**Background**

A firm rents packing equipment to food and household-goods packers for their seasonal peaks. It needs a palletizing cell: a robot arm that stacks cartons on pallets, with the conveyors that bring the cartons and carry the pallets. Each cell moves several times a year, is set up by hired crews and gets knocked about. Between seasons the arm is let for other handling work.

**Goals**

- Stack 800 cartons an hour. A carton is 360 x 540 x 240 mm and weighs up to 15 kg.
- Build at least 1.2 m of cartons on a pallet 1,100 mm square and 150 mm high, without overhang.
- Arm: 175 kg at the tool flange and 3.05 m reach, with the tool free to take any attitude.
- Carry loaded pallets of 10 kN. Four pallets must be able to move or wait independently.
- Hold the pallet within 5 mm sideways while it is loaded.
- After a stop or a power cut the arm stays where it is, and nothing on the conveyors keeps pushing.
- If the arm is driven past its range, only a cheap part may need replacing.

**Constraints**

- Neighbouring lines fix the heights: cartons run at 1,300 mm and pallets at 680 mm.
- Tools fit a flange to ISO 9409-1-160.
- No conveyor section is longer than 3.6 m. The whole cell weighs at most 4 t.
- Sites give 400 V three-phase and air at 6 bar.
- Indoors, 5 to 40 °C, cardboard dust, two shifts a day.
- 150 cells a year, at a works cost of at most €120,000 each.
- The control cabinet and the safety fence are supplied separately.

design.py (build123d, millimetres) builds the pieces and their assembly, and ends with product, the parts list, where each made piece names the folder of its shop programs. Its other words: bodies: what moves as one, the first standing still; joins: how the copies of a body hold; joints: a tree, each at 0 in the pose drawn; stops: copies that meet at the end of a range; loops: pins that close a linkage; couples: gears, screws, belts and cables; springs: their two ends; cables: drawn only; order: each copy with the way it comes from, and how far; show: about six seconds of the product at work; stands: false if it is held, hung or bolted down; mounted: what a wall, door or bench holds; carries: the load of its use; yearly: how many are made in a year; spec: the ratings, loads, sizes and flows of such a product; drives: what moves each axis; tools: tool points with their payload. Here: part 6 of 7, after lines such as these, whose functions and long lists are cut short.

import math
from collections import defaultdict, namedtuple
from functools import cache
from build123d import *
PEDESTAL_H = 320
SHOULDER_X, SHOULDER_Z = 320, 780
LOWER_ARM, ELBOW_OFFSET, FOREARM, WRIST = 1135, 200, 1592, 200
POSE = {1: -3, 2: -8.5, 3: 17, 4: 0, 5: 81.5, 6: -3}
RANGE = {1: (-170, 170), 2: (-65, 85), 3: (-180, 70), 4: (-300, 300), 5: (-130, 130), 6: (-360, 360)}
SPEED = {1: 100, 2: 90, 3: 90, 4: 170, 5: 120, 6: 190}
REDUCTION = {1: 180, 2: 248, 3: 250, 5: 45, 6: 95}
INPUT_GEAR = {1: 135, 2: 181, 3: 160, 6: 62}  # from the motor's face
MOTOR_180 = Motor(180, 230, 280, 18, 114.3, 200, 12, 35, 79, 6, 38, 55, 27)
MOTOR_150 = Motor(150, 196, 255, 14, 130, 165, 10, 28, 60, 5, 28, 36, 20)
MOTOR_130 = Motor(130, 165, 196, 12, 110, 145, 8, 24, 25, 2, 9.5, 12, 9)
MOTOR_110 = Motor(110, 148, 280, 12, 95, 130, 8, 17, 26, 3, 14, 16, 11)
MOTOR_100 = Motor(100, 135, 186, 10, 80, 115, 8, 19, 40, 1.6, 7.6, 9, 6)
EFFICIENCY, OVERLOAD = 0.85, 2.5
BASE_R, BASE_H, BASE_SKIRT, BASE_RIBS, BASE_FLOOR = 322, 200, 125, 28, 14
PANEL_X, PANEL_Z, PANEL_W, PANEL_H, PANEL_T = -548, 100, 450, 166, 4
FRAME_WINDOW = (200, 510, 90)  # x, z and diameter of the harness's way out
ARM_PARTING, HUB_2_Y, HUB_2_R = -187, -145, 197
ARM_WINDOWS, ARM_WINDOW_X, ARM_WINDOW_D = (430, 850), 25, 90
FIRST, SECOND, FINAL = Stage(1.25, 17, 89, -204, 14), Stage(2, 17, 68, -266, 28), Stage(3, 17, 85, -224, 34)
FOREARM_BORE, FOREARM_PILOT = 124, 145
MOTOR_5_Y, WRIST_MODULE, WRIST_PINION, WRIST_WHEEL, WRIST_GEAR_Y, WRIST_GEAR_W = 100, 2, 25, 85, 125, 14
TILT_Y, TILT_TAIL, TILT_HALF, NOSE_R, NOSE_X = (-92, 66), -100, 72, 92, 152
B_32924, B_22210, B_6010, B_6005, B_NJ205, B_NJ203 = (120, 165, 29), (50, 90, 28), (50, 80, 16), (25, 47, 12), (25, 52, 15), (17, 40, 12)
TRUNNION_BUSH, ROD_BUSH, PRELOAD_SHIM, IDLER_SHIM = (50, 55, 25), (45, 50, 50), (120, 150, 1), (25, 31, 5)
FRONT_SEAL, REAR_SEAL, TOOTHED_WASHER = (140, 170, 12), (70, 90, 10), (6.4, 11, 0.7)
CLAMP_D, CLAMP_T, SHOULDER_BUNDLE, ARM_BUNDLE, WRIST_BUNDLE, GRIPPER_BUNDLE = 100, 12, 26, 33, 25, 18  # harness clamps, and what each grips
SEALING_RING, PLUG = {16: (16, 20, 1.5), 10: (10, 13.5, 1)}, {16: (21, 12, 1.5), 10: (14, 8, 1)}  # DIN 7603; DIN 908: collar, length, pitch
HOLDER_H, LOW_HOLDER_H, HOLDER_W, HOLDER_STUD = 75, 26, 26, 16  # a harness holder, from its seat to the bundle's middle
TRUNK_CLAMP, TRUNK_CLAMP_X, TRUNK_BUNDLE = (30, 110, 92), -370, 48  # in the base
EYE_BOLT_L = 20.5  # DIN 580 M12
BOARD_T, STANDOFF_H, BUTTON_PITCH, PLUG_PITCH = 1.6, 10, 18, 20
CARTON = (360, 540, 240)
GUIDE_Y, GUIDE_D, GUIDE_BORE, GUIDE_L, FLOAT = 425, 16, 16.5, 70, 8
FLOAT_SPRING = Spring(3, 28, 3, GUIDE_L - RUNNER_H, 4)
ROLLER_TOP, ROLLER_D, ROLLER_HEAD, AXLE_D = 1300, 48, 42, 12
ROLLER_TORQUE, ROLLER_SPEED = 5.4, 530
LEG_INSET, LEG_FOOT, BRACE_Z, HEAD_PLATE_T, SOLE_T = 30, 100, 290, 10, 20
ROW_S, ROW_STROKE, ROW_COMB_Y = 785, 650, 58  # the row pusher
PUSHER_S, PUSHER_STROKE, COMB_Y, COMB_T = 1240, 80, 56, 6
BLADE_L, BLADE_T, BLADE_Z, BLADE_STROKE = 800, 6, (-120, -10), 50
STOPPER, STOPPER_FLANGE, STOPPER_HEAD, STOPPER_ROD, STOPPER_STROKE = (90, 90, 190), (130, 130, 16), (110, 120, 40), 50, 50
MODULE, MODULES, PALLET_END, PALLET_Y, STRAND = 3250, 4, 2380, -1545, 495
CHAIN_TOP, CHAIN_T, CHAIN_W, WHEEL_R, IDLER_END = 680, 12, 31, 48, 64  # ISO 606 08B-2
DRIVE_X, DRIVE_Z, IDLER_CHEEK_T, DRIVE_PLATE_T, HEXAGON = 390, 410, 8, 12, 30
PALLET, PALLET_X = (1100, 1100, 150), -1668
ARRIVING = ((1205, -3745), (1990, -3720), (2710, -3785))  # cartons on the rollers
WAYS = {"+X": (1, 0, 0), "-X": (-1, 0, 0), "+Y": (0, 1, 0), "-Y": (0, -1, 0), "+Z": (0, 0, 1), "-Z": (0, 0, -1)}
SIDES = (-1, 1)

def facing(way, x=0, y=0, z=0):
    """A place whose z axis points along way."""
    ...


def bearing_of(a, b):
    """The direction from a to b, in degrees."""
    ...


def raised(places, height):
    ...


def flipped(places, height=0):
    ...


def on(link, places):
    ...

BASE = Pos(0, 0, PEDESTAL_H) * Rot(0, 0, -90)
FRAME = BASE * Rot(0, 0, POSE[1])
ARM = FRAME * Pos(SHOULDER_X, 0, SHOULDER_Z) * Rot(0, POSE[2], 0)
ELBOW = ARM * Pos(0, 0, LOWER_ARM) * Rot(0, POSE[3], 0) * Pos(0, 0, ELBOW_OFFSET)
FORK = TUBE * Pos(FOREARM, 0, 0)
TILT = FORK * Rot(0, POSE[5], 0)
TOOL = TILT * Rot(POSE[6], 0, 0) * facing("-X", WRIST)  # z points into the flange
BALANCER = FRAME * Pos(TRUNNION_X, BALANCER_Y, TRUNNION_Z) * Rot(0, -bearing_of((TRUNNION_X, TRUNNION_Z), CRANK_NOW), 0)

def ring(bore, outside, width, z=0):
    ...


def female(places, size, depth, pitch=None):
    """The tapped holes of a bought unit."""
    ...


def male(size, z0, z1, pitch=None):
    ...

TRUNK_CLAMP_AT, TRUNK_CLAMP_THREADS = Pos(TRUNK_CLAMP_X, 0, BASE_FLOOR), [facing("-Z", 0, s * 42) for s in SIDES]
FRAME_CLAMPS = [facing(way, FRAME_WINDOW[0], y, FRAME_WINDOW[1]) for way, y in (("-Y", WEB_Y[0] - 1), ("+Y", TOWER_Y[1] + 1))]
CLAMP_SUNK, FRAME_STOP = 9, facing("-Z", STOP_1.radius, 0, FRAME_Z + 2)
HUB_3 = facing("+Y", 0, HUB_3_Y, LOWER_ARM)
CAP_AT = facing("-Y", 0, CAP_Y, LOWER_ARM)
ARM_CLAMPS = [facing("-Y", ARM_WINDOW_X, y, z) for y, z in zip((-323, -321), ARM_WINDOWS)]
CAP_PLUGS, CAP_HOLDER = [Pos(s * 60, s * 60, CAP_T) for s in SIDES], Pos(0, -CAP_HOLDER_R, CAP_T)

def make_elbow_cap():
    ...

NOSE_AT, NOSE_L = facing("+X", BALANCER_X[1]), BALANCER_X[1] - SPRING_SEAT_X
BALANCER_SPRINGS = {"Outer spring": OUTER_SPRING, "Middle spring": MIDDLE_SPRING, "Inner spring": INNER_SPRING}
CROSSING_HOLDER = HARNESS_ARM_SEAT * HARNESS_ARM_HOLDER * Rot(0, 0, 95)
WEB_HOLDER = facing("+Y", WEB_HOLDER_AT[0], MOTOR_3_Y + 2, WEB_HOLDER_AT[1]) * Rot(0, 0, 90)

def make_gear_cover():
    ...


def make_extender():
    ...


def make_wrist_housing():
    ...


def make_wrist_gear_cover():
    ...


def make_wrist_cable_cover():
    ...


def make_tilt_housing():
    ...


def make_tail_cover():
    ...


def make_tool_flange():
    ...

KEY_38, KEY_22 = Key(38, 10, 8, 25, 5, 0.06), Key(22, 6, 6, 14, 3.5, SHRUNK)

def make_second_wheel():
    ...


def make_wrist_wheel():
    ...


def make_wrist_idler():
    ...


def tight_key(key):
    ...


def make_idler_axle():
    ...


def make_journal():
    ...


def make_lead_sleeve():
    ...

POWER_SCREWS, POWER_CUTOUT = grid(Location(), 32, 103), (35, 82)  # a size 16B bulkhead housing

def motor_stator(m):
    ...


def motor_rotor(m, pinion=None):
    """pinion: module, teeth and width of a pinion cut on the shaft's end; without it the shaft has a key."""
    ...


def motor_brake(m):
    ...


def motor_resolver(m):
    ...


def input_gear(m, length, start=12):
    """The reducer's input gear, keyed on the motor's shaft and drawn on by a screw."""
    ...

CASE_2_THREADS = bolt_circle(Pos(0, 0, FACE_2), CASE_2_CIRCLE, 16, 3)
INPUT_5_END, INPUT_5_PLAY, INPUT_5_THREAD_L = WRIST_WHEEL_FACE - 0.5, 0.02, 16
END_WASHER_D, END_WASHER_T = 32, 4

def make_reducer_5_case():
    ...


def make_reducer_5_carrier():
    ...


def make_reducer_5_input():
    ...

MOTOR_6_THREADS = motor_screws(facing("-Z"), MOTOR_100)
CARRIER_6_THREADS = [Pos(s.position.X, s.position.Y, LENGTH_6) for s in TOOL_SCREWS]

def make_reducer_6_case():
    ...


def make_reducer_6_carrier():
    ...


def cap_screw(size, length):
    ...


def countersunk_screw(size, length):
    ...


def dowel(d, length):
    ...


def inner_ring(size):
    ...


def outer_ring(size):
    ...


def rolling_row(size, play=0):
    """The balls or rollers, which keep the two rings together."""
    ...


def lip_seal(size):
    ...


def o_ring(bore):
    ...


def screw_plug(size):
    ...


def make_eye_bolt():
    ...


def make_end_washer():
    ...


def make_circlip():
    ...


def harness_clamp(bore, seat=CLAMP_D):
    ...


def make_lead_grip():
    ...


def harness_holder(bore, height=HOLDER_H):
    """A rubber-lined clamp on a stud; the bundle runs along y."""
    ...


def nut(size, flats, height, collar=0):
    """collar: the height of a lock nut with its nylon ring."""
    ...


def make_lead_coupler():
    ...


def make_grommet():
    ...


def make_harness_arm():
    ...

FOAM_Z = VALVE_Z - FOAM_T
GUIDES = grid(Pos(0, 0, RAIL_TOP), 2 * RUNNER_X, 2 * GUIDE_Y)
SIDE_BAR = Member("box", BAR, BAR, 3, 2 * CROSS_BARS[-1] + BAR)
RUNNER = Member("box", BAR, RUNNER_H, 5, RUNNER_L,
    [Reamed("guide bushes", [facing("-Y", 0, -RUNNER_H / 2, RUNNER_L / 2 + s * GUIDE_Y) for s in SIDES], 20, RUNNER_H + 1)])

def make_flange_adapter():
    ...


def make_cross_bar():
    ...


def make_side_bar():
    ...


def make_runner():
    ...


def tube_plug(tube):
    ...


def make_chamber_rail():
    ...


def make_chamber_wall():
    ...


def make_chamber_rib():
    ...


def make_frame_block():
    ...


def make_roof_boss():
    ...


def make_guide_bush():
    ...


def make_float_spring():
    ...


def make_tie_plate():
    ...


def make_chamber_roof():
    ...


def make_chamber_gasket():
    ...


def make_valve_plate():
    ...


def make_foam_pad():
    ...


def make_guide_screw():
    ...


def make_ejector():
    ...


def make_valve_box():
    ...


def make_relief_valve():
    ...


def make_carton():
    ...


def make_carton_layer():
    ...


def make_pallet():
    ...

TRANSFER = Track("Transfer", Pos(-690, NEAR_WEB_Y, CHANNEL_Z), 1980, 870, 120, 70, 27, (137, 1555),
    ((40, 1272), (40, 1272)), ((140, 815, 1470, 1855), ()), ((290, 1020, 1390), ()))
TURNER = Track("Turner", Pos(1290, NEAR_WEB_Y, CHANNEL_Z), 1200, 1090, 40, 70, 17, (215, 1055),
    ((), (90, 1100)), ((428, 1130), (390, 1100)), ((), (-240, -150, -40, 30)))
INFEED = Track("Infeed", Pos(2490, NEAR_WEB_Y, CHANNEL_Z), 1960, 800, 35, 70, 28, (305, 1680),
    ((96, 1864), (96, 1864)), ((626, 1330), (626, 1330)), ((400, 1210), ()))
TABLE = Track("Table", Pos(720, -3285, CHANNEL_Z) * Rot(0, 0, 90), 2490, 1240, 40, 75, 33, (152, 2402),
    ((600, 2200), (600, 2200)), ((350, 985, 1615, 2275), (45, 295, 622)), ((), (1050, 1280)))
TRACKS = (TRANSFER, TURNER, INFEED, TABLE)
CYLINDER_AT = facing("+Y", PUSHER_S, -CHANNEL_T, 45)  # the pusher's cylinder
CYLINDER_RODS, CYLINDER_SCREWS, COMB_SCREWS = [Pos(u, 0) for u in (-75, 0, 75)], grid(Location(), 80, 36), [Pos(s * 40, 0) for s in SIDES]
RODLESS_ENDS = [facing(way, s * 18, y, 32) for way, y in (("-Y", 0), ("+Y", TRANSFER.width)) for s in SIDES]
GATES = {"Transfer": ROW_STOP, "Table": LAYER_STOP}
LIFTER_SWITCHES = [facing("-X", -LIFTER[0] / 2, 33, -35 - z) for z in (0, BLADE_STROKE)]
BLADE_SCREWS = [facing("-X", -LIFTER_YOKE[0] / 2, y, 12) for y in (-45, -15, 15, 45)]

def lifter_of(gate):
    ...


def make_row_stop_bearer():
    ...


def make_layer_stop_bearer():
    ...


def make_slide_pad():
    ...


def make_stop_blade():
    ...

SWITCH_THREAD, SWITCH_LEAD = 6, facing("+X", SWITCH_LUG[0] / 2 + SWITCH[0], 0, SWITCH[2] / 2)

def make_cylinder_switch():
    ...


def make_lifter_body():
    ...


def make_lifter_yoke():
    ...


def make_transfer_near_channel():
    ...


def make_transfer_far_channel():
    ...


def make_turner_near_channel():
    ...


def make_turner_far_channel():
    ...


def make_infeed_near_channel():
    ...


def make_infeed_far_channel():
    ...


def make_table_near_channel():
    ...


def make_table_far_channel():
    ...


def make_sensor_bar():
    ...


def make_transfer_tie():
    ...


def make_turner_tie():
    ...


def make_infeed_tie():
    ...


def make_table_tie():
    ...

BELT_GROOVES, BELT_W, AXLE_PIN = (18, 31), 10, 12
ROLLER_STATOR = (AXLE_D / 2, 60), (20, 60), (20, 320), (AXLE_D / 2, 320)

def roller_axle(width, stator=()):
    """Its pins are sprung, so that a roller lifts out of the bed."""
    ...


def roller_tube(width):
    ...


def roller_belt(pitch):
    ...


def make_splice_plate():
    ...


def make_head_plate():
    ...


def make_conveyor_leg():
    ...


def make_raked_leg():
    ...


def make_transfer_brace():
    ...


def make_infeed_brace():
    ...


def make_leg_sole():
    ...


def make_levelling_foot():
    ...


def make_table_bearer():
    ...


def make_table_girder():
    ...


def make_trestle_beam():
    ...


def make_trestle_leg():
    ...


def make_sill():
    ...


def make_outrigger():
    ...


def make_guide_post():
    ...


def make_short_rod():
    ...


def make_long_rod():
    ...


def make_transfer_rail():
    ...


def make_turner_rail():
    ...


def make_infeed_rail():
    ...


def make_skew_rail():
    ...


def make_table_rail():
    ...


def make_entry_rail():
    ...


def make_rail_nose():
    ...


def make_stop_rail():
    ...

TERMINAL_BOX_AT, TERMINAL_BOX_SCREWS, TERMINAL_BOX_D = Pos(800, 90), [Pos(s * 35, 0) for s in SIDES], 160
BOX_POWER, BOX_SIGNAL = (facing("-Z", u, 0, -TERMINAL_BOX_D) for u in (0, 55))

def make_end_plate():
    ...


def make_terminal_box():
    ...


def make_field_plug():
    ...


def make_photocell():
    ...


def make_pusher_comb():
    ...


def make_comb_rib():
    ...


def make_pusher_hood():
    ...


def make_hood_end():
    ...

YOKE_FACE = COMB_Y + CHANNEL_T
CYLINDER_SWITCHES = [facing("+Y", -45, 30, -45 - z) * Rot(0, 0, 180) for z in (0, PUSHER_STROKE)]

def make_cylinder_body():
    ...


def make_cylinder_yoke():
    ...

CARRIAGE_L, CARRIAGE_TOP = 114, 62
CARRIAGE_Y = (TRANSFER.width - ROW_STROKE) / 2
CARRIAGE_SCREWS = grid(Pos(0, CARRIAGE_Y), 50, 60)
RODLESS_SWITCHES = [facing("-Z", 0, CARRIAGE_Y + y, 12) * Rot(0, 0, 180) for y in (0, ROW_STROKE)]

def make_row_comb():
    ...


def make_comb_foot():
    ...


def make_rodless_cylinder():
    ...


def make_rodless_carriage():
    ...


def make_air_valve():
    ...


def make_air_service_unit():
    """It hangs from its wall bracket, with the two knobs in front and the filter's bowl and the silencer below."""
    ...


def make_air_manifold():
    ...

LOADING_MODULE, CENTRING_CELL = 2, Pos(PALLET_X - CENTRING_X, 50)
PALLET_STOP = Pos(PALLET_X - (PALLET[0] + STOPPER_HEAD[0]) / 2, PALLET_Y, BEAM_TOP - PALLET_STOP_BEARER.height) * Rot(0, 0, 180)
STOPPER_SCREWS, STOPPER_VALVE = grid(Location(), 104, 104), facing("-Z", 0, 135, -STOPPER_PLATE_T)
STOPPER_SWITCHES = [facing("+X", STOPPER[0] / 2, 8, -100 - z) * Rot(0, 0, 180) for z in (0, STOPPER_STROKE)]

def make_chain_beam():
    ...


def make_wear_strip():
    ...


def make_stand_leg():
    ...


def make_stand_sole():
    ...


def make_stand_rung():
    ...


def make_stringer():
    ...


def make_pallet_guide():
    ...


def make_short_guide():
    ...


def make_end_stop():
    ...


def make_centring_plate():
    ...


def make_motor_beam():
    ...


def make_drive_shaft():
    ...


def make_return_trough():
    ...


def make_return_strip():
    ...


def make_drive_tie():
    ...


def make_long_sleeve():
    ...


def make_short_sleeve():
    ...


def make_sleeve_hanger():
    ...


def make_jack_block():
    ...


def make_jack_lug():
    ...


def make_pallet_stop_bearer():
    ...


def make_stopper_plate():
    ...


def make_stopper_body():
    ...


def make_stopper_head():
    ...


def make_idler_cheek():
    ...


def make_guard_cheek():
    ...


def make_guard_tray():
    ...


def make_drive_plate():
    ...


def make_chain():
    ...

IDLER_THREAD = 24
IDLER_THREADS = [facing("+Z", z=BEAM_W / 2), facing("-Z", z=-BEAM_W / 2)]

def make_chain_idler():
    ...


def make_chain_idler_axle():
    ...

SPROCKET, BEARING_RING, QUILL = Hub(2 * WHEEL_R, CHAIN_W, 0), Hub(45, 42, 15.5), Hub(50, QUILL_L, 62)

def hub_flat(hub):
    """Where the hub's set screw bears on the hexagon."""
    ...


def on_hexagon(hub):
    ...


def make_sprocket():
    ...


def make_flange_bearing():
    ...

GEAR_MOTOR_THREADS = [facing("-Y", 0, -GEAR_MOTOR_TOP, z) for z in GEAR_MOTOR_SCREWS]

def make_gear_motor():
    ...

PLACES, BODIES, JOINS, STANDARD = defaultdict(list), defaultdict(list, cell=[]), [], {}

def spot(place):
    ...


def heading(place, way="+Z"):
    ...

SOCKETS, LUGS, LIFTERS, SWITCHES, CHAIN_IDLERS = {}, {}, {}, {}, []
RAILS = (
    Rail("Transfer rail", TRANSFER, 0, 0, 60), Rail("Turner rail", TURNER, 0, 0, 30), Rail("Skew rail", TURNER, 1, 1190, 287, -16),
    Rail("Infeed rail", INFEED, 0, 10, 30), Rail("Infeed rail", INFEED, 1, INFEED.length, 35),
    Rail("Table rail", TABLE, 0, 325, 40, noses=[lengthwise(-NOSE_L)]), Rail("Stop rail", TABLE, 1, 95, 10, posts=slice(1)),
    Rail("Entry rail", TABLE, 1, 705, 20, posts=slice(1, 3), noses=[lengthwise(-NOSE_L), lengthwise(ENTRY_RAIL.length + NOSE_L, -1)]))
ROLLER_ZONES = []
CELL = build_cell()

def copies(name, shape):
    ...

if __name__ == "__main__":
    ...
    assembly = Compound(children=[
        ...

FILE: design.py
        *copies("Key 10x8", tight_key(KEY_38)),  # Key 10x8
        *copies("Second wheel", make_second_wheel()),  # Second wheel
        *copies("Dowel 8x20", dowel(8, 20)),  # Dowel 8x20
        *copies("Gear cover", make_gear_cover()),  # Gear cover
        *copies("Screw M8x40", cap_screw(8, 40)),  # Screw M8x40
        *copies("Rear seal", lip_seal(REAR_SEAL)),  # Rear seal
        *copies("Small harness holder", harness_holder(WRIST_BUNDLE)),  # Small harness holder
        *copies("Low harness holder", harness_holder(ARM_BUNDLE, LOW_HOLDER_H)),  # Low harness holder
        *copies("Eye bolt", make_eye_bolt()),  # Eye bolt
        *copies("Motor 3 stator", motor_stator(MOTOR_150)),  # Motor 3 stator
        *copies("Motor 3 brake", motor_brake(MOTOR_150)),  # Motor 3 brake
        *copies("Motor 3 resolver", motor_resolver(MOTOR_150)),  # Motor 3 resolver
        *copies("Motor 3 rotor", motor_rotor(MOTOR_150)),  # Motor 3 rotor
        *copies("Reducer 3 input", input_gear(MOTOR_150, INPUT_GEAR[3])),  # Reducer 3 input
        *copies("O-ring 133", o_ring(133)),  # O-ring 133
        *copies("Motor 4 stator", motor_stator(MOTOR_110)),  # Motor 4 stator
        *copies("Motor 4 brake", motor_brake(MOTOR_110)),  # Motor 4 brake
        *copies("Motor 4 resolver", motor_resolver(MOTOR_110)),  # Motor 4 resolver
        *copies("Motor 4 rotor", motor_rotor(MOTOR_110, (FIRST.module, FIRST.pinion, FIRST.width))),  # Motor 4 rotor
        *copies("O-ring 98", o_ring(98)),  # O-ring 98
        *copies("Screw M8x25", cap_screw(8, 25)),  # Screw M8x25
        *copies("Screw M16x130", cap_screw(16, 130)),  # Screw M16x130
        *copies("O-ring 226", o_ring(226)),  # O-ring 226
        *copies("Elbow cap", make_elbow_cap()),  # Elbow cap
        *copies("Screw M6x20", cap_screw(6, 20)),  # Screw M6x20
        *copies("Large harness holder", harness_holder(ARM_BUNDLE)),  # Large harness holder
        *copies("Harness arm", make_harness_arm()),  # Harness arm
        *copies("Extender", make_extender()),  # Extender
        *copies("Screw M12x45", cap_screw(12, 45)),  # Screw M12x45
        *copies("Wrist housing", make_wrist_housing()),  # Wrist housing
        *copies("Neck clamp", harness_clamp(WRIST_BUNDLE, FOREARM_PILOT)),  # Neck clamp
        *copies("Tilt housing", make_tilt_housing()),  # Tilt housing
        *copies("Bearing 6010 inner", inner_ring(B_6010) + rolling_row(B_6010)),  # Bearing 6010 inner
        *copies("Bearing 6010 outer", outer_ring(B_6010) - rolling_row(B_6010, 0.05)),  # Bearing 6010 outer
        *copies("Reducer 6 case", make_reducer_6_case()),  # Reducer 6 case
        *copies("Reducer 6 carrier", make_reducer_6_carrier()),  # Reducer 6 carrier
        *copies("Motor 6 stator", motor_stator(MOTOR_100)),  # Motor 6 stator
        *copies("Motor 6 brake", motor_brake(MOTOR_100)),  # Motor 6 brake
        *copies("Motor 6 resolver", motor_resolver(MOTOR_100)),  # Motor 6 resolver
        *copies("Motor 6 rotor", motor_rotor(MOTOR_100)),  # Motor 6 rotor
        *copies("Reducer 6 input", input_gear(MOTOR_100, INPUT_GEAR[6])),  # Reducer 6 input
        *copies("O-ring 83", o_ring(83)),  # O-ring 83
        *copies("O-ring 144", o_ring(144)),  # O-ring 144
        *copies("Tail cover", make_tail_cover()),  # Tail cover
        *copies("Screw M5x12", cap_screw(5, 12)),  # Screw M5x12
        *copies("Tool flange", make_tool_flange()),  # Tool flange
        *copies("Screw M10x25", cap_screw(10, 25)),  # Screw M10x25
        *copies("O-ring 179", o_ring(179)),  # O-ring 179
        *copies("Reducer 5 case", make_reducer_5_case()),  # Reducer 5 case
        *copies("Reducer 5 carrier", make_reducer_5_carrier()),  # Reducer 5 carrier
        *copies("Reducer 5 input", make_reducer_5_input()),  # Reducer 5 input
        *copies("Screw M10x65", cap_screw(10, 65)),  # Screw M10x65
        *copies("Journal", make_journal()),  # Journal
        *copies("Lead sleeve", make_lead_sleeve()),  # Lead sleeve
        *copies("Lead grip", make_lead_grip()),  # Lead grip
        *copies("Motor 5 stator", motor_stator(MOTOR_130)),  # Motor 5 stator
        *copies("Motor 5 brake", motor_brake(MOTOR_130)),  # Motor 5 brake
        *copies("Motor 5 resolver", motor_resolver(MOTOR_130)),  # Motor 5 resolver
        *copies("Motor 5 rotor", motor_rotor(MOTOR_130, (WRIST_MODULE, WRIST_PINION, WRIST_GEAR_W))),  # Motor 5 rotor
        *copies("O-ring 113", o_ring(113)),  # O-ring 113
        *copies("Wrist wheel", make_wrist_wheel()),  # Wrist wheel
        *copies("End washer", make_end_washer()),  # End washer
        *copies("Countersunk screw M6x16", countersunk_screw(6, 16)),  # Countersunk screw M6x16
        *copies("Wrist idler", make_wrist_idler()),  # Wrist idler
        *copies("Bearing 6005 inner", inner_ring(B_6005)),  # Bearing 6005 inner
        *copies("Bearing 6005 outer", outer_ring(B_6005)),  # Bearing 6005 outer
        *copies("Circlip", make_circlip()),  # Circlip
        *copies("Idler shim", ring(*IDLER_SHIM)),  # Idler shim
        *copies("Idler axle", make_idler_axle()),  # Idler axle
        *copies("Lead coupler", make_lead_coupler()),  # Lead coupler
        *copies("Wrist gear cover", make_wrist_gear_cover()),  # Wrist gear cover
        *copies("Wrist cable cover", make_wrist_cable_cover()),  # Wrist cable cover
        *copies("Sealing ring 10", ring(*SEALING_RING[10])),  # Sealing ring 10
        *copies("Oil plug M10", screw_plug(10)),  # Oil plug M10
        *copies("Grommet", make_grommet()),  # Grommet
        *copies("Dowel 20x50", dowel(20, 50)),  # Dowel 20x50
        *copies("Washer M20", ring(21, 37, 3)),  # Washer M20
        *copies("Screw M20x60", cap_screw(20, 60)),  # Screw M20x60
        *copies("Flange adapter", make_flange_adapter()),  # Flange adapter
        *copies("Cross bar", make_cross_bar()),  # Cross bar
        *copies("Side bar", make_side_bar()),  # Side bar
        *copies("Runner", make_runner()),  # Runner
        *copies("Side bar plug", tube_plug(SIDE_BAR)),  # Side bar plug
        *copies("Runner plug", tube_plug(RUNNER)),  # Runner plug
        *copies("Tie plate", make_tie_plate()),  # Tie plate
        *copies("Frame block", make_frame_block()),  # Frame block
        *copies("Hose holder", harness_holder(GRIPPER_BUNDLE)),  # Hose holder
        *copies("Guide bush", make_guide_bush()),  # Guide bush
        *copies("Float spring", make_float_spring()),  # Float spring
        *copies("Chamber roof", make_chamber_roof()),  # Chamber roof
        *copies("Chamber rail", make_chamber_rail()),  # Chamber rail
        *copies("Chamber wall", make_chamber_wall()),  # Chamber wall
        *copies("Roof boss", make_roof_boss()),  # Roof boss
        *copies("Chamber rib", make_chamber_rib()),  # Chamber rib
        *copies("Relief valve", make_relief_valve()),  # Relief valve
        *copies("Chamber gasket", make_chamber_gasket()),  # Chamber gasket
        *copies("Valve plate", make_valve_plate()),  # Valve plate
        *copies("Foam pad", make_foam_pad()),  # Foam pad
        *copies("O-ring 50", o_ring(50)),  # O-ring 50
        *copies("Ejector", make_ejector()),  # Ejector
        *copies("Screw M5x16", cap_screw(5, 16)),  # Screw M5x16
        *copies("Valve box", make_valve_box()),  # Valve box
        *copies("Guide screw", make_guide_screw()),  # Guide screw
        *copies("Chain beam", make_chain_beam()),  # Chain beam
        *copies("Motor beam", make_motor_beam()),  # Motor beam
        *copies("Stand leg", make_stand_leg()),  # Stand leg
        *copies("Stand rung", make_stand_rung()),  # Stand rung
        *copies("Stringer", make_stringer()),  # Stringer
        *copies("Stand sole", make_stand_sole()),  # Stand sole
        *copies("Levelling foot", make_levelling_foot()),  # Levelling foot
        *copies("Thin nut M16", nut(16, 24, 8)),  # Thin nut M16
        *copies("Idler cheek", make_idler_cheek()),  # Idler cheek
        *copies("Drive plate", make_drive_plate()),  # Drive plate
        *copies("Guard cheek", make_guard_cheek()),  # Guard cheek
        *copies("Guard tray", make_guard_tray()),  # Guard tray
        *copies("Drive tie", make_drive_tie()),  # Drive tie
        *copies("Long sleeve", make_long_sleeve()),  # Long sleeve
        *copies("Short sleeve", make_short_sleeve()),  # Short sleeve
        *copies("Sleeve hanger", make_sleeve_hanger()),  # Sleeve hanger
        *copies("Jack lug", make_jack_lug()),  # Jack lug
        *copies("Jack block", make_jack_block()),  # Jack block
        *copies("Return trough", make_return_trough()),  # Return trough
        *copies("Return strip", make_return_strip()),  # Return strip
        *copies("Pallet guide", make_pallet_guide()),  # Pallet guide
        *copies("Short guide", make_short_guide()),  # Short guide
        *copies("Centring plate", make_centring_plate()),  # Centring plate
        *copies("Pallet stop bearer", make_pallet_stop_bearer()),  # Pallet stop bearer
        *copies("Stopper plate", make_stopper_plate()),  # Stopper plate
        *copies("Stopper body", make_stopper_body()),  # Stopper body
        *copies("Stopper head", make_stopper_head()),  # Stopper head
        *copies("Screw M12x30", cap_screw(12, 30)),  # Screw M12x30
        *copies("Lifter body", make_lifter_body()),  # Lifter body
        *copies("Lifter yoke", make_lifter_yoke()),  # Lifter yoke
        *copies("Screw M6x60", cap_screw(6, 60)),  # Screw M6x60
        *copies("Stop blade", make_stop_blade()),  # Stop blade
        *copies("End stop", make_end_stop()),  # End stop
        *copies("Wear strip", make_wear_strip()),  # Wear strip
        *copies("Countersunk screw M6x12", countersunk_screw(6, 12)),  # Countersunk screw M6x12
        *copies("Chain idler", make_chain_idler()),  # Chain idler
        *copies("Chain idler axle", make_chain_idler_axle()),  # Chain idler axle
        *copies("Washer M16", ring(17, 30, 3)),  # Washer M16
        *copies("Screw M16x30", cap_screw(16, 30)),  # Screw M16x30
        *copies("Screw M16x50", cap_screw(16, 50)),  # Screw M16x50
        *copies("Gear motor", make_gear_motor()),  # Gear motor
        *copies("Gear motor quill", on_hexagon(QUILL)),  # Gear motor quill

        *copies("Field plug", make_field_plug()),  # Field plug
        *copies("Screw M8x16", cap_screw(8, 16)),  # Screw M8x16
        *copies("Flange bearing", make_flange_bearing()),  # Flange bearing
        *copies("Flange bearing ring", on_hexagon(BEARING_RING)),  # Flange bearing ring
        *copies("Sprocket", make_sprocket()),  # Sprocket
        *copies("Drive shaft", make_drive_shaft()),  # Drive shaft
        *copies("Set screw M6x8", ring(0, 6, -8)),  # Set screw M6x8
        *copies("Chain", make_chain()),  # Chain
        *copies("Table girder", make_table_girder()),  # Table girder
        *copies("Trestle beam", make_trestle_beam()),  # Trestle beam
        *copies("Outrigger", make_outrigger()),  # Outrigger
        *copies("Table bearer", make_table_bearer()),  # Table bearer
        *copies("Head plate", make_head_plate()),  # Head plate
        *copies("Trestle leg", make_trestle_leg()),  # Trestle leg
        *copies("Sill", make_sill()),  # Sill
        *copies("Leg sole", make_leg_sole()),  # Leg sole
        *copies("Conveyor leg", make_conveyor_leg()),  # Conveyor leg
        *copies("Raked leg", make_raked_leg()),  # Raked leg
        *copies("Transfer brace", make_transfer_brace()),  # Transfer brace
        *copies("End plate", make_end_plate()),  # End plate
        *copies("Terminal box", make_terminal_box()),  # Terminal box
        *copies("Transfer near channel", make_transfer_near_channel()),  # Transfer near channel
        *copies("Splice plate", make_splice_plate()),  # Splice plate
        *copies("Transfer tie", make_transfer_tie()),  # Transfer tie
        *copies("Photocell", make_photocell()),  # Photocell
        *copies("Guide post", make_guide_post()),  # Guide post
        *copies("Transfer rail", make_transfer_rail()),  # Transfer rail
        *copies("Row stop bearer", make_row_stop_bearer()),  # Row stop bearer
        *copies("Short rod", make_short_rod()),  # Short rod
        *copies("Rodless cylinder", make_rodless_cylinder()),  # Rodless cylinder
        *copies("Rodless carriage", make_rodless_carriage()),  # Rodless carriage
        *copies("Row comb", make_row_comb()),  # Row comb
        *copies("Comb foot", make_comb_foot()),  # Comb foot
        *copies("Transfer roller axle", roller_axle(TRANSFER.width)),  # Transfer roller axle
        *copies("Transfer roller", roller_tube(TRANSFER.width)),  # Transfer roller
        *copies("Transfer roller motor", roller_axle(TRANSFER.width, ROLLER_STATOR)),  # Transfer roller motor
        *copies("Transfer drive roller", roller_tube(TRANSFER.width)),  # Transfer drive roller
        *copies("Roller belt 70", roller_belt(70)),  # Roller belt 70
        *copies("Transfer far channel", make_transfer_far_channel()),  # Transfer far channel
        *copies("Thin nut M12", nut(12, 18, 6)),  # Thin nut M12
        *copies("Air valve", make_air_valve()),  # Air valve
        *copies("Air service unit", make_air_service_unit()),  # Air service unit
        *copies("Air manifold", make_air_manifold()),  # Air manifold
        *copies("Cylinder switch", make_cylinder_switch()),  # Cylinder switch
        *copies("Screw M4x35", cap_screw(4, 35)),  # Screw M4x35
        *copies("Lock nut M4", nut(4, 7, 3.2, 5)),  # Lock nut M4
        *copies("Screw M8x12", cap_screw(8, 12)),  # Screw M8x12
        *copies("Turner near channel", make_turner_near_channel()),  # Turner near channel
        *copies("Turner tie", make_turner_tie()),  # Turner tie
        *copies("Turner rail", make_turner_rail()),  # Turner rail
        *copies("Turner roller axle", roller_axle(TURNER.width)),  # Turner roller axle
        *copies("Turner roller", roller_tube(TURNER.width)),  # Turner roller
        *copies("Turner roller motor", roller_axle(TURNER.width, ROLLER_STATOR)),  # Turner roller motor
        *copies("Turner drive roller", roller_tube(TURNER.width)),  # Turner drive roller
        *copies("Turner far channel", make_turner_far_channel()),  # Turner far channel
        *copies("Sensor bar", make_sensor_bar()),  # Sensor bar
        *copies("Skew rail", make_skew_rail()),  # Skew rail
        *copies("Long rod", make_long_rod()),  # Long rod
        *copies("Infeed brace", make_infeed_brace()),  # Infeed brace
        *copies("Infeed near channel", make_infeed_near_channel()),  # Infeed near channel
        *copies("Infeed tie", make_infeed_tie()),  # Infeed tie
        *copies("Infeed rail", make_infeed_rail()),  # Infeed rail
        *copies("Infeed roller axle", roller_axle(INFEED.width)),  # Infeed roller axle
        *copies("Infeed roller", roller_tube(INFEED.width)),  # Infeed roller
        *copies("Infeed roller motor", roller_axle(INFEED.width, ROLLER_STATOR)),  # Infeed roller motor
        *copies("Infeed drive roller", roller_tube(INFEED.width)),  # Infeed drive roller
        *copies("Infeed far channel", make_infeed_far_channel()),  # Infeed far channel
        *copies("Table near channel", make_table_near_channel()),  # Table near channel
        *copies("Table tie", make_table_tie()),  # Table tie
        *copies("Table rail", make_table_rail()),  # Table rail
        *copies("Rail nose", make_rail_nose()),  # Rail nose
        *copies("Layer stop bearer", make_layer_stop_bearer()),  # Layer stop bearer
        *copies("Slide pad", make_slide_pad()),  # Slide pad
        *copies("Countersunk screw M5x16", countersunk_screw(5, 16)),  # Countersunk screw M5x16
        *copies("Cylinder body", make_cylinder_body()),  # Cylinder body
        *copies("Cylinder yoke", make_cylinder_yoke()),  # Cylinder yoke
        *copies("Pusher comb", make_pusher_comb()),  # Pusher comb
        *copies("Comb rib", make_comb_rib()),  # Comb rib
        *copies("Pusher hood", make_pusher_hood()),  # Pusher hood
        *copies("Hood end", make_hood_end()),  # Hood end
        *copies("Lock nut M8", nut(8, 13, 6.8, 9.2)),  # Lock nut M8
        *copies("Rubber roller axle", roller_axle(TABLE.width)),  # Rubber roller axle
        *copies("Rubber roller", roller_tube(TABLE.width)),  # Rubber roller
        *copies("Table roller axle", roller_axle(TABLE.width)),  # Table roller axle
        *copies("Table roller", roller_tube(TABLE.width)),  # Table roller
        *copies("Table roller motor", roller_axle(TABLE.width, ROLLER_STATOR)),  # Table roller motor
        *copies("Table drive roller", roller_tube(TABLE.width)),  # Table drive roller
        *copies("Roller belt 75", roller_belt(75)),  # Roller belt 75
        *copies("Table far channel", make_table_far_channel()),  # Table far channel
        *copies("Entry rail", make_entry_rail()),  # Entry rail
        *copies("Stop rail", make_stop_rail()),  # Stop rail
        *copies("Pallet", make_pallet()),  # Pallet
        *copies("Carton layer", make_carton_layer()),  # Carton layer
        *copies("Carton", make_carton()),  # Carton
    ])


# ---------------------------------------------------------------- what the pieces are
TEAL, BLACK, GREY, WHITE, TAN = "#3a9fae paint", "#3b3b3d paint", "#747578 paint", "#dcdcdc paint", "#c9a273 paint"
IRON, CAST_ALUMINIUM, ALUMINIUM, SHEET_ALUMINIUM, STEEL = "ductile iron", "aluminium A356", "aluminium 6061-T6", "aluminium 5052-H32", "mild steel S235"
MADE = (
    (IRON, BLACK, ["Base"]),
    (IRON, TEAL, ["Frame", "Lower arm", "Balancer housing", "Elbow housing", "Forearm tube", "Extender", "Tilt housing"]),
    (CAST_ALUMINIUM, TEAL, ["Gear cover", "Wrist housing", "Wrist gear cover", "Wrist cable cover"]),
    (ALUMINIUM, TEAL, ["Elbow cap", "Tail cover", "Guide post"]),
    ("case-hardening steel 16MnCr5", "steel", ["First wheel", "Second pinion", "Second wheel", "Final pinion", "Final wheel", "Wrist idler", "Wrist wheel"]),
    ("alloy steel 42CrMo4", "steel", ["Hollow shaft", "Journal", "Idler axle", "Balancer rod", "Stop post", "Elbow stop post"]),
    ("steel C45", "steel", ["Balancer piston", "Cable tube", "Drive shaft"]),
    ("steel C45", TEAL, ["Tool flange"]),
    ("structural steel S355", TEAL, ["Rod eye", "Trunnion bracket", "Balancer lid", "Short rod", "Long rod", "Pusher comb", "Comb rib", "Harness arm"]),
    ("structural steel S355", WHITE, ["Row comb", "Comb foot", "Stop blade"]),
    ("spring steel", "steel", [*BALANCER_SPRINGS, "Float spring"]),
    ("phosphor bronze", "bronze", ["Guide bush"]),
    ("FR4", "green plastic", ["Measuring board", "Release board"]),
    (STEEL, BLACK, ["Connector plate", "Pedestal top", "Pedestal leg", "Pedestal rail", "Pedestal foot"]),
    (STEEL, TEAL, ["Splice plate", "End plate", "Pusher hood", "Hood end", "Chain beam", "Idler cheek", "Pallet guide"]),
    (STEEL, TEAL, ["Short guide", "Centring plate", "End stop", "Sensor bar", "Rail nose"]),
    (STEEL, TEAL, [f"{track.name} {side} channel" for track in TRACKS for side in ("near", "far")] + [rail.name for rail in RAILS]),
    (STEEL, WHITE, ["Conveyor leg", "Raked leg", "Leg sole", "Head plate", "Transfer brace", "Infeed brace",
        "Table bearer", "Table girder", "Trestle beam", "Trestle leg", "Sill", "Outrigger"]),
    (STEEL, WHITE, ["Stand leg", "Stand sole", "Stand rung", "Stringer", "Motor beam", "Drive plate", "Row stop bearer", "Layer stop bearer", "Pallet stop bearer"]),
    (STEEL, "zinc steel", ["Crank washer"] + [f"{track.name} tie" for track in TRACKS]),
    (ALUMINIUM, GREY, ["Flange adapter", "Cross bar", "Side bar", "Runner", "Chamber rail", "Chamber wall", "Chamber rib", "Roof boss", "Frame block"]),
    (SHEET_ALUMINIUM, GREY, ["Tie plate", "Chamber roof"]),
    (SHEET_ALUMINIUM, "aluminium", ["Valve plate"]),
    ("HDPE", "black plastic", ["Wear strip", "Slide pad"]),
    ("rubber NBR", "black rubber", ["Chamber gasket", "Panel gasket"]),
    ("foam", "black rubber", ["Foam pad"]),
    ("steel C45", "steel", ["Rod guide", "Spring seat"]),
    ("case-hardening steel 16MnCr5", "steel", ["Trunnion ring"]),
    (ALUMINIUM, "aluminium", ["Lead sleeve"]),
    (STEEL, WHITE, ["Stopper plate", "Guard cheek", "Guard tray", "Drive tie", "Long sleeve", "Short sleeve", "Sleeve hanger", "Jack lug", "Jack block"]),
    (STEEL, TEAL, ["Return trough"]),
    ("HDPE", "black plastic", ["Return strip"]))
PIECES = {name: {"folder": name.lower().replace(" ", "_"), "material": material, "finish": finish}
    for material, finish, names in MADE for name in names} | STANDARD
for finish, sizes in ((TEAL, ("M8x25", "M8x40", "M10x30", "M10x55", "M12x35", "M12x45", "M12x50", "M16x30")), (BLACK, ("M20x60",)), (WHITE, ("M16x50",))):
    for size in sizes:  # these heads are painted over with what they hold
        PIECES[f"Screw {size}"]["finish"] = finish


def buy(sold_as, parts, finish="steel", material="steel"):
    """parts: the grams of each piece of the unit, or its grams and threads."""
    for name, facts in parts.items():
        grams, threads = facts if isinstance(facts, tuple) else (facts, None)
        PIECES[name] = {"bought": sold_as, "material": material, "finish": finish, "grams": round(grams, 1)} | ({"threads": threads} if threads else {})


def hub_thread(hub):
    wall = (hub.outside - HEXAGON) / 2
    return female(raised([hub_flat(hub)], wall), 6, wall)


MOTORS = {1: MOTOR_180, 2: MOTOR_180, 3: MOTOR_150, 4: MOTOR_110, 5: MOTOR_130, 6: MOTOR_100}
for axis, m in MOTORS.items():
    sold_as = (f"AC servo motor {m.side} frame 400 V {m.kw} kW, {m.torque} N m at stall, {OVERLOAD * m.torque:.0f} N m peak, up to 4000 rpm, "
        f"with 24 V brake of {m.brake} N m, resolver and thermal protector" + ", pinion shaft" * (axis in (4, 5)) + ", flying leads" * (axis == 6))
    buy(sold_as, {f"Motor {axis} stator": 620 * m.kg}, TEAL)
    shaft_end = None if axis in (4, 5) else female([Pos(0, 0, m.reach)], 8, 16)
    buy(sold_as, {f"Motor {axis} rotor": (250 * m.kg, shaft_end), f"Motor {axis} brake": 105 * m.kg, f"Motor {axis} resolver": 25 * m.kg})
for axis, kind, finish, case, carrier, gear in (
        (1, "hollow 490", GREY, 52000, 58000, 900), (2, "390", TEAL, (24000, female(CASE_2_THREADS, 12, 30)), 58000, 1200), (3, "335", TEAL, 14000, 34000, 750),
        (5, "216", TEAL, 2800, 7500, (270, female([Pos(0, 0, INPUT_5_END)], 6, INPUT_5_THREAD_L))),
        (6, "184", TEAL, (3200, female(MOTOR_6_THREADS, 8, 16)), (3800, female(CARRIER_6_THREADS, 10, 18)), 200)):
    sold_as = f"cycloidal reducer {kind} mm {REDUCTION[axis]}:1 with main bearings, lip seal and oil plugs"
    buy(sold_as, {f"Reducer {axis} case": case, f"Reducer {axis} carrier": carrier}, finish)
    buy(sold_as, {f"Reducer {axis} input": gear})
buy(PIECES["Reducer 2 case"]["bought"], {"Reducer 2 lid": 3800})
PIECES["Bearing 6005 inner"] = PIECES["Bearing 6005 outer"] = {"bought": "BEARING 6005"}
buy("cylindrical roller bearing NJ 205 E, 25 x 52 x 15, static rating 27 kN", {"Bearing NJ205 inner": 38, "Bearing NJ205 outer": 102})
buy("cylindrical roller bearing NJ 203 E, 17 x 40 x 12, static rating 14 kN", {"Bearing NJ203 inner": 17, "Bearing NJ203 outer": 53})
buy(f"countersunk shaft end washer {END_WASHER_D} x {END_WASHER_T} for M6", {"End washer": 23}, "blackened steel")
buy("circlip for bores DIN 472 47 x 1.75", {"Circlip": 7}, "blackened steel", "spring steel")
PIECES["Circlip"]["flexible"] = True
buy("taper roller bearing 32924, 120 x 165 x 29", {"Bearing 32924 inner": 1200, "Bearing 32924 outer": 600})
buy("sealed spherical roller bearing BS2-2210, 50 x 90 x 28", {"Bearing 22210 inner": 250, "Bearing 22210 outer": 450})
buy("sealed ball bearing 6010, 50 x 80 x 16", {"Bearing 6010 inner": 90, "Bearing 6010 outer": 170})
buy("PTFE-lined wrapped dry bush 50 x 55 x 25", {"Trunnion bush": 80}, "bronze", "phosphor bronze")
buy("PTFE-lined wrapped dry bush 45 x 50 x 50", {"Rod bush": 145}, "bronze", "phosphor bronze")
buy("rotary shaft seal 140 x 170 x 12, NBR", {"Front seal": 120}, "black rubber", "rubber NBR")
buy("rotary shaft seal 70 x 90 x 10, NBR", {"Rear seal": 35}, "black rubber", "rubber NBR")
buy("parallel key DIN 6885 A 10 x 8 x 25", {"Key 10x8": 14})
buy("parallel key DIN 6885 A 6 x 6 x 14", {"Key 6x6": 4})
buy("spacer ring 25 x 31 x 5", {"Idler shim": 10})
buy("shim ring DIN 988 120 x 150 x 1", {"Preload shim": 50})
for size, (_, length, pitch) in PLUG.items():
    buy(f"screw plug DIN 908 M{size} x {pitch}", {f"Oil plug M{size}": (size * length / 9, male(size, 0, -length, pitch))}, "blackened steel")
    buy("copper ring DIN 7603 A {} x {} x {}".format(*SEALING_RING[size]), {f"Sealing ring {size}": size ** 2 / 170}, "copper", "copper")
buy("polyurethane buffer sleeve 40 x 52 x 55, 90 Shore A", {"Stop buffer": 60}, "black rubber", "rubber")
buy("polyurethane buffer sleeve 32 x 44 x 22, 90 Shore A", {"Elbow stop buffer": 20}, "black rubber", "rubber")
for name, bundle, grams in (("Large harness holder", ARM_BUNDLE, 210), ("Low harness holder", ARM_BUNDLE, 120),
        ("Small harness holder", WRIST_BUNDLE, 200), ("Hose holder", GRIPPER_BUNDLE, 190)):
    buy(f"rubber-lined cable clamp {bundle} on an M10 stud", {name: (grams, male(10, 0, -HOLDER_STUD))}, "blackened steel")
for name, bundle in (("Harness clamp", ARM_BUNDLE), ("Small harness clamp", SHOULDER_BUNDLE)):
    buy(f"split rubber grommet and cable clamp {bundle} x {CLAMP_D}", {name: 100}, "black rubber", "rubber EPDM")
buy(f"split rubber grommet and cable clamp {WRIST_BUNDLE} x {FOREARM_PILOT}", {"Neck clamp": 220}, "black rubber", "rubber EPDM")
buy(f"split block clamp {TRUNK_BUNDLE} with rubber insert and tapped base plate", {"Trunk clamp": (380, female(TRUNK_CLAMP_THREADS, 8, 14))}, "black plastic", "PA6")
buy("slit two-hole rubber insert 28 for cables of 9 and 6", {"Lead grip": 8}, "black rubber", "rubber EPDM")
buy("gland lock nut M20 x 1.5", {"Panel nut": (6, female([Pos(0, 0, 4)], 20, 4, 1.5))}, "nickel", "brass C360")
buy("ring terminal M6 for the 6 mm2 earth wire", {"Earth lug": 3}, "nickel", "copper")
buy("toothed lock washer DIN 6798 A 6.4", {"Toothed washer": 0.3}, "zinc steel", "spring steel")
buy("sealed push button M12 x 1 with guard ring and solder pins, IP67, 24 V 2 A", {"Release button": (9, male(12, 0, -10, 1))}, "nickel", "brass C360")
buy("sealed light pipe M5", {"Lamp lens": (0.3, male(5, 0, -6))}, "clear", "polycarbonate")
buy("keyed in-line connector 400 V 25 A in its clip", {"Lead coupler": 22}, "black plastic", "PA6")
buy("eye bolt DIN 580 M12", {"Eye bolt": (170, male(12, 0, -EYE_BOLT_L))}, TEAL)
buy("hexagon standoff M3 x 10, male and female", {"Standoff": (2, male(3, 0, -PANEL_T) + female([Pos(0, 0, STANDOFF_H)], 3, 7))}, "brass", "brass C360")
buy("bulkhead power connector, size 16B, 500 V 40 A, 70 A peak, with earth contact", {"Power connector": 250}, GREY, "aluminium")
buy("circular signal connector, 12 poles, 60 V 8 A, M20 x 1.5", {"Signal connector": (50, male(20, 0, -8, 1.5))}, "nickel", "brass C360")
buy("air bulkhead fitting G1/2, M20 x 1.5", {"Air inlet": (80, male(20, 0, -8, 1.5))}, "brass", "brass C360")
buy("rubber grommet 18 x 25", {"Grommet": 5}, "black rubber", "rubber EPDM")
for name, tube in (("Side bar plug", SIDE_BAR), ("Runner plug", RUNNER)):
    buy(f"ribbed plug for square tube {tube.width} x {tube.wall}", {name: 9}, "#747578 plastic", "HDPE")
buy("shoulder screw ISO 7379 16 x 70 M12", {"Guide screw": (180, male(12, 0, -18))}, "blackened steel")
buy("multi-stage vacuum ejector, 8 cartridges, 6 bar", {"Ejector": 2600}, GREY, "aluminium")
buy("vacuum relief valve M20 x 1.5 with its seal and filter, set to 0.25 bar", {"Relief valve": (110, male(20, 0, -10, 1.5))}, GREY, "aluminium")
buy("valve box 24 V 5 W with normally open suction valve, blow-off valve and vacuum switch", {"Valve box": 900}, GREY, "aluminium")
for track in TRACKS:
    name, width = track.name, track.width
    buy(f"conveyor roller {ROLLER_D} x {width} with ball bearings and belt head",
        {f"{name} roller": 200 + 1.7 * width, f"{name} roller axle": 0.9 * width}, "#e9e9e9 paint")
    buy(f"motor roller {ROLLER_D} x {width}, 48 V 50 W, geared 78:1 to {ROLLER_TORQUE} N m, with driver and thermal protector", {
        f"{name} roller motor": (1800, male(AXLE_D, width, width + AXLE_PIN)), f"{name} drive roller": 1.8 * width}, "#e9e9e9 paint")
    buy(f"elastic ribbed belt 4 PJ {round(2 * track.pitch + math.pi * ROLLER_HEAD)}", {f"Roller belt {track.pitch}": 6}, "#8c9698 plastic", "rubber EPDM")
buy(f"rubber-lagged conveyor roller {ROLLER_D} x {TABLE.width} with ball bearings and belt head",
    {"Rubber roller": 2700, "Rubber roller axle": 1100}, "black rubber")
buy("terminal box 400 V 25 A with fuses, earth bar, fieldbus node and cable glands", {
    "Terminal box": (2600, female(TERMINAL_BOX_SCREWS, 8, 14) + female(on(BOX_POWER, POWER_SCREWS), 4, 6) + female([BOX_SIGNAL], 20, 18, 1.5))}, WHITE)
buy("field connector 400 V 10 A in its housing, with cable glands", {"Field plug": (90, female([facing("-Z")], 8, 18))}, WHITE, "PA6")
buy("photocell 24 V 1 W on its foot", {"Photocell": (70, female([facing("-Z")], 8, 18))}, TEAL, "ABS")
buy(f"guided air cylinder 50 x {PUSHER_STROKE}, 6 bar", {
    "Cylinder body": (3800, female(CYLINDER_SCREWS, 8, 18) + female(CYLINDER_SWITCHES, 3, SWITCH_THREAD)),
    "Cylinder yoke": (1900, female(raised(COMB_SCREWS, YOKE_FACE), 8, 15))}, "aluminium", "aluminium")
buy(f"rodless air cylinder 25 x {ROW_STROKE} with guide, 6 bar", {
    "Rodless cylinder": (4200, female(RODLESS_ENDS, 6, 12) + female(RODLESS_SWITCHES, 3, SWITCH_THREAD)),
    "Rodless carriage": (600, female(raised(CARRIAGE_SCREWS, CARRIAGE_TOP), 6, 8))}, "aluminium", "aluminium")
buy(f"guided air cylinder 32 x {BLADE_STROKE}, 6 bar",
    {"Lifter body": (1100, female(LIFTER_SWITCHES, 3, SWITCH_THREAD)), "Lifter yoke": (900, female(BLADE_SCREWS, 6, 12))}, "aluminium", "aluminium")
buy(f"stopper air cylinder 80 x {STOPPER_STROKE}, 6 bar, with a 100 J shock absorber in its head and a guided rod for 6 kN across",
    {"Stopper body": (7500, female(flipped(STOPPER_SCREWS), 12, STOPPER_FLANGE[2]) + female(STOPPER_SWITCHES, 3, SWITCH_THREAD)),
        "Stopper head": 5000}, "zinc steel")
buy("magnetic cylinder switch 24 V 0.2 W with lead", {"Cylinder switch": 10}, "black plastic", "PA6")
buy("air service unit G1/2: lockable shut-off valve, filter regulator, monitored two-channel exhaust and soft-start valve 24 V 4 W, pressure switch",
    {"Air service unit": 2400}, "aluminium", "aluminium")
buy("air manifold G1/2 with five push-in outlets", {"Air manifold": 300}, "aluminium", "aluminium")
buy("5/2 solenoid valve G1/4, 24 V 3 W, with throttled exhausts", {"Air valve": 220}, "aluminium", "aluminium")
buy("levelling foot M16 with anchor lug", {"Levelling foot": (700, male(16, 24, LEG_FOOT + 30))}, WHITE)
buy("duplex conveyor chain 08B-2", {"Chain": 9000}, "blackened steel")
buy("flanged chain idler 96 with ball bearing and an axle tapped M16",
    {"Chain idler": 1100, "Chain idler axle": (300, female(IDLER_THREADS, 16, IDLER_THREAD))}, "blackened steel")
buy("duplex sprocket 08B-2, 27 teeth, hexagon bore 30", {"Sprocket": (1100, hub_thread(SPROCKET))}, "blackened steel")
buy("oval flange bearing unit, hexagon bore 30", {"Flange bearing": 800, "Flange bearing ring": (260, hub_thread(BEARING_RING))}, TEAL, "cast iron")
buy("hollow-shaft gear motor 400 V 0.55 kW, 35 rpm, 120 N m, with built-on fieldbus inverter, brake, thermal protector and cable gland",
    {"Gear motor": (19000, female(GEAR_MOTOR_THREADS, 10, 24)), "Gear motor quill": (1200, hub_thread(QUILL))}, GREY, "aluminium")
buy("plastic pallet 1100 x 1100", {"Pallet": 15000}, "#2468e0 plastic", "HDPE")
buy("filled carton 360 x 540 x 240", {"Carton": 5000}, TAN, "card")
buy("layer of six filled cartons", {"Carton layer": 30000}, TAN, "card")
for name in ("Pallet", "Carton", "Carton layer"):
    PIECES[name]["prop"] = True


# ---------------------------------------------------------------- joints and gearing
def hinge(name, body, moves, at, way, **more):
    return {"name": name, "type": "hinge", "on": body, "moves": moves, "at": spot(at), "axis": heading(at, way)} | more


def slide(name, body, moves, at, stroke):
    return hinge(name, body, moves, at, "+Z", type="slide", range=[0, stroke])


def spindle(moves, body, piece, way="+Z", k=0):
    """A shaft that turns all round, about the axis of one of its pieces."""
    return hinge(moves, body, moves, PLACES[piece][k], way)


def geared(follows, drive, ratio, follower, driver, **more):
    return {"follows": follows, "drive": drive, "ratio": ratio, "between": [follower + "-1", driver + "-1"]} | more


def belted(zone):
    """Each roller follows its neighbour on the side of the motor roller."""
    pairs = [(a, b, a.belt) if k < len(zone) // 2 else (b, a, a.belt) for k, (a, b) in enumerate(zip(zone, zone[1:]))]
    return [{"follows": a.body, "drive": b.body, "between": [a.tube, b.tube], "belt": belt} for a, b, belt in pairs]


LINKS = ("cell", "frame", "lower arm", "elbow", "forearm", "tilt", "flange")
AXES = {1: (FRAME * Pos(0, 0, BASE_H), "+Z"), 2: (ARM * Pos(0, HUB_2_Y / 2), "+Y"), 3: (ARM * HUB_3, "+Z"),
    4: (ELBOW, "+X"), 5: (FORK, "+Y"), 6: (TILT * Pos(NOSE_X, 0), "+X")}
MOTOR_ROLLERS = [zone[len(zone) // 2] for zone in ROLLER_ZONES]
STAGES = [stage.wheel / stage.pinion for stage in (FIRST, SECOND, FINAL)]
RATIO = REDUCTION | {4: math.prod(STAGES), 5: REDUCTION[5] * WRIST_WHEEL / WRIST_PINION}
# Each axis has the arm's whole range; the controller keeps arm and gripper clear of each other and of the conveyors.
# A fence with interlocked gates keeps people out of the cell
JOINTS = [
    *[hinge(f"axis {k}", LINKS[k - 1], LINKS[k], *AXES[k], range=[end - POSE[k] for end in RANGE[k]]) for k in AXES],
    *[spindle(f"rotor {k}", SOCKETS[k][0][0], f"Motor {k} rotor", "-Z" if k == 4 else "+Z") for k in AXES],
    spindle("final pinion", "elbow", "Final pinion"), spindle("second pinion", "elbow", "Second pinion"),
    spindle("wrist wheel", "forearm", "Wrist wheel"), spindle("wrist idler", "forearm", "Wrist idler"),
    hinge("balancer swing", "frame", "balancer", BALANCER, "+Y", range=[-16, 12]),
    hinge("balancer stroke", "balancer", "balancer rod", BALANCER * NOSE_AT, "+Z", type="slide", range=[-3, 153]),
    slide("float", "flange", "pad", TOOL * GUIDES[0], FLOAT),
    slide("pusher", "cell", "pusher", TABLE.at * CYLINDER_AT, PUSHER_STROKE),
    slide("row pusher", "cell", "row pusher", TRANSFER.at * facing("+Y", ROW_S, CARRIAGE_Y, 47), ROW_STROKE),
    *[slide(gate.name.lower(), "cell", gate.name.lower(), gate.at * lifter_of(gate), BLADE_STROKE) for gate in GATES.values()],
    hinge("pallet stop", "cell", "pallet stop", PALLET_STOP, "+Z", type="slide", range=[-STOPPER_STROKE, 0]),
    *[hinge(roller.body, "cell", roller.body, roller.place, "+Z") for zone in ROLLER_ZONES for roller in zone],
    *[slide(f"carton {k}", "cell", f"carton {k}", Pos(*at, ROLLER_TOP), CARTON[2]) | {"loose": True} for k, at in enumerate(ARRIVING, 1)],
    *[spindle(f"chain drive {k + 1}", "cell", "Drive shaft", k=k) for k in range(MODULES)],
    *[hinge(couple["follows"], "cell", couple["follows"], at, "+Y") for at, couple in CHAIN_IDLERS]]
COUPLES = [
    *[geared(f"rotor {k}", f"axis {k}", REDUCTION[k], f"Reducer {k} input", f"Reducer {k} {part}", unit=True)
        for k, part in ((1, "carrier"), (2, "lid"), (3, "carrier"), (6, "carrier"))],
    geared("final pinion", "axis 4", -STAGES[2], "Final pinion", "Final wheel"),
    geared("second pinion", "final pinion", -STAGES[1], "Second pinion", "Second wheel"),
    geared("rotor 4", "second pinion", -STAGES[0], "Motor 4 rotor", "First wheel"),
    geared("wrist wheel", "axis 5", REDUCTION[5], "Reducer 5 input", "Reducer 5 carrier", unit=True),
    geared("wrist idler", "wrist wheel", -1, "Wrist idler", "Wrist wheel"),
    geared("rotor 5", "wrist idler", -WRIST_WHEEL / WRIST_PINION, "Motor 5 rotor", "Wrist idler"),
    *[couple for zone in ROLLER_ZONES for couple in belted(zone)],
    *[couple for _, couple in CHAIN_IDLERS]]


def drive(joint, fixed, moving, rated, speed, overload=OVERLOAD, **more):
    return {"joint": joint, "by": [fixed, moving], "rated": rated, "peak": overload * rated, "speed": speed} | more


# With 175 kg on the flange, gripper included, weight asks up to 11.7 kN m of axis 2, of which the balancer leaves 6.4 to the drive,
# At full speed under load the motors run in their overload range, for the second that a move takes.
DRIVES = [
    *[drive(f"axis {k}", f"Motor {k} stator-1", f"Motor {k} rotor-1", round(EFFICIENCY * MOTORS[k].torque * RATIO[k], -1), SPEED[k], brake=True) for k in AXES],
    drive("pusher", "Cylinder body-1", "Cylinder yoke-1", 1000, 100, 1.15),
    *[drive(joint, *lifter, 400, 300, 1.15) for joint, lifter in LIFTERS.items()],
    drive("pallet stop", "Stopper body-1", "Stopper head-1", 1500, 200, 1.15),
    drive("row pusher", "Rodless cylinder-1", "Rodless carriage-1", 250, 1000, 1.15),
    *[drive(roller.body, roller.axle, roller.tube, ROLLER_TORQUE, ROLLER_SPEED, 2.4) for roller in MOTOR_ROLLERS],
    *[drive(f"chain drive {k}", f"Gear motor-{k}", f"Gear motor quill-{k}", 120, 210, 1.8, brake=True) for k in range(1, MODULES + 1)]]


def spring(copy, place, length, start, end):
    return {"copy": copy, "from": [start, spot(place)], "to": [end, spot(place * Pos(0, 0, length))]}


SPRINGS = [
    *[spring(name + "-1", PLACES[name][0], size.fitted, "balancer", "balancer rod") for name, size in BALANCER_SPRINGS.items()],
    *[spring(f"Float spring-{k + 1}", place, FLOAT_SPRING.fitted, "pad", "flange") for k, place in enumerate(PLACES["Float spring"])]]


# ---------------------------------------------------------------- the work
def reach(x, y, z, turn=0):
    """The joints' values that set the layer's underside at x, y, z, level and turned by turn."""
    out, up = math.hypot(x, y) - SHOULDER_X, z + CARTON[2] - FOAM_Z + WRIST - PEDESTAL_H - SHOULDER_Z
    span, upper = math.hypot(out, up), math.hypot(FOREARM, ELBOW_OFFSET)
    corner = lambda a, b, opposite: math.degrees(math.acos((a * a + b * b - opposite * opposite) / (2 * a * b)))
    swing, lean = math.degrees(math.atan2(x, -y)), 90 - bearing_of((0, 0), (out, up)) - corner(LOWER_ARM, span, upper)
    dip = 90 + bearing_of((0, 0), (FOREARM, ELBOW_OFFSET)) - corner(LOWER_ARM, upper, span)
    angles = {1: swing, 2: lean, 3: dip, 4: 0, 5: 90 - lean - dip, 6: swing - turn}
    return {f"axis {k}": round(angle - POSE[k], 2) for k, angle in angles.items()}


STACK_TOP, HOME = CHAIN_TOP + PALLET[2] + CARTON[2], {f"axis {k}": 0 for k in AXES}
SHOW = [
    {"move": reach(-350, -1850, 1750) | {"row stop": BLADE_STROKE, "layer stop": BLADE_STROKE}, "seconds": 0.8},
    {"move": reach(PALLET_X, PALLET_Y, 1750, 90) | {"axis 4": 8, "pusher": PUSHER_STROKE}
        | {roller.body: 540 if roller.body.startswith("table") else -540 for roller in MOTOR_ROLLERS}
        | {f"chain drive {k}": -270 for k in range(1, MODULES + 1) if k != LOADING_MODULE}, "seconds": 1.5},
    {"move": reach(PALLET_X, PALLET_Y, STACK_TOP + 2, 90) | {"pusher": 0, "row pusher": ROW_STROKE}, "seconds": 1.2},
    {"move": reach(PALLET_X, PALLET_Y, 1750, 90), "seconds": 1},
    {"move": reach(-350, -1850, 1750) | {"row pusher": 0, "pallet stop": -STOPPER_STROKE}, "seconds": 1.2},
    {"move": HOME | {joint: 0 for joint in (*LIFTERS, "pallet stop")}, "seconds": 0.8}]


# ---------------------------------------------------------------- the harness
AHEAD, LEFT, ABOVE, BEHIND, RIGHT, BELOW = (WAYS[way] for way in ("+X", "+Y", "+Z", "-X", "-Y", "-Z"))


def stations(body, link, across, *rows):
    """Places on a link that cables pass: each row is a point and the way that they run there. Lanes are counted along across."""
    planes = [(at, Vector(way).normalized()) for at, way in rows]
    return [(body, link * Location(Plane(at, x_dir=Vector(across) - way * way.dot(Vector(across)), z_dir=way))) for at, way in planes]


def lane(route, u, v=0):
    return [(body, place * Pos(u, v)) for body, place in route]


def untwisted(route):
    """The lanes keep their places in the bundle from the first station on."""
    laid_out = route[:1]
    for body, place in route[1:]:
        last, way = Plane(laid_out[-1][1]), Plane(place).z_dir
        across = last.x_dir - (last.z_dir + way) * last.x_dir.dot(way) / (1 + last.z_dir.dot(way))
        laid_out.append((body, Location(Plane(place.position, x_dir=across, z_dir=way))))
    return laid_out

def held_by(body, holder, height=HOLDER_H):
    return stations(body, holder, AHEAD, *[((0, s * HOLDER_W / 2, height), LEFT) for s in SIDES])


def clamped(body, window, way):
    """Through the clamp in a window, outward (1) or inward (-1)."""
    return stations(body, window, AHEAD, *[((0, 0, (1 + s * way) * CLAMP_T / 2 - CLAMP_SUNK), (0, 0, way)) for s in SIDES])


def cable(d, finish, route):
    return {"d": d, "finish": finish, "through": [[body, spot(place), heading(place)] for body, place in route]}


# Cables and hose are of robot grade, for 360 degrees of twist a metre each way.
# The trunk twists with axis 1 between the clamp in the base and those in the frame's windows, 1 m apart
TRUNK = lane(stations("cell", BASE, LEFT, *[((TRUNK_CLAMP_X + s * TRUNK_CLAMP[0] / 2, 0, BASE_FLOOR + TRUNK_CLAMP[2] / 2), AHEAD) for s in SIDES],
    ((-90, 0, 45), AHEAD), ((0, 0, 130), ABOVE)) + stations("frame", FRAME, LEFT, ((0, 0, 350), ABOVE), ((135, 12, 505), (1, 0, 0.2))), 5, -5)
NEAR_SIDE = clamped("frame", FRAME * FRAME_CLAMPS[1] * Rot(0, 0, 180), 1)
UP_THE_ARM = (
    clamped("frame", FRAME * FRAME_CLAMPS[0], 1)
    + stations("frame", FRAME, AHEAD, ((FRAME_WINDOW[0], -200, 490), RIGHT), ((290, -310, 650), (0.3, -0.2, 1)))
    + stations("lower arm", ARM, AHEAD, ((20, -385, 300), (0, -0.1, 1))) + clamped("lower arm", ARM * ARM_CLAMPS[0], -1)
    + stations("lower arm", ARM, AHEAD, *[((ARM_WINDOW_X, -235, z), ABOVE) for z in (520, 760)]) + clamped("lower arm", ARM * ARM_CLAMPS[1], 1)
    + stations("lower arm", ARM, AHEAD, ((12, -395, 935), ABOVE)) + held_by("lower arm", ARM * CAP_AT * CAP_HOLDER))
# The bundle leaves the lower arm along axis 3, and twists by 125 degrees each way in a free loop of 0.7 m
ROUND_THE_ELBOW = (
    stations("lower arm", ARM, AHEAD, ((0, -470, LOWER_ARM), RIGHT))
    + stations("elbow", ELBOW, ABOVE, ((95, -600, -165), (1, 0, 0.4)), ((175, -450, -90), (0.1, 1, 0.35)))
    + held_by("elbow", ELBOW * CROSSING_HOLDER, LOW_HOLDER_H)
    + stations("elbow", ELBOW, AHEAD, ((234, -130, -94), (0, 1, -0.75))) + held_by("elbow", ELBOW * WEB_HOLDER, LOW_HOLDER_H))
THROUGH_THE_ARM = untwisted(TRUNK + UP_THE_ARM + ROUND_THE_ELBOW)
OVER_MOTOR_3 = stations("elbow", ELBOW, LEFT, *[((x, -74.5, -110.5), BEHIND) for x in (55, -65)])
TO_THE_MOTOR = {3: stations("elbow", ELBOW, AHEAD, ((-135, -5, -160), (0, 1, -0.8))),
    4: stations("elbow", ELBOW, AHEAD, ((-120, 20, -146), LEFT), ((-70, 110, -105), (0.6, 1, 0.8)))}
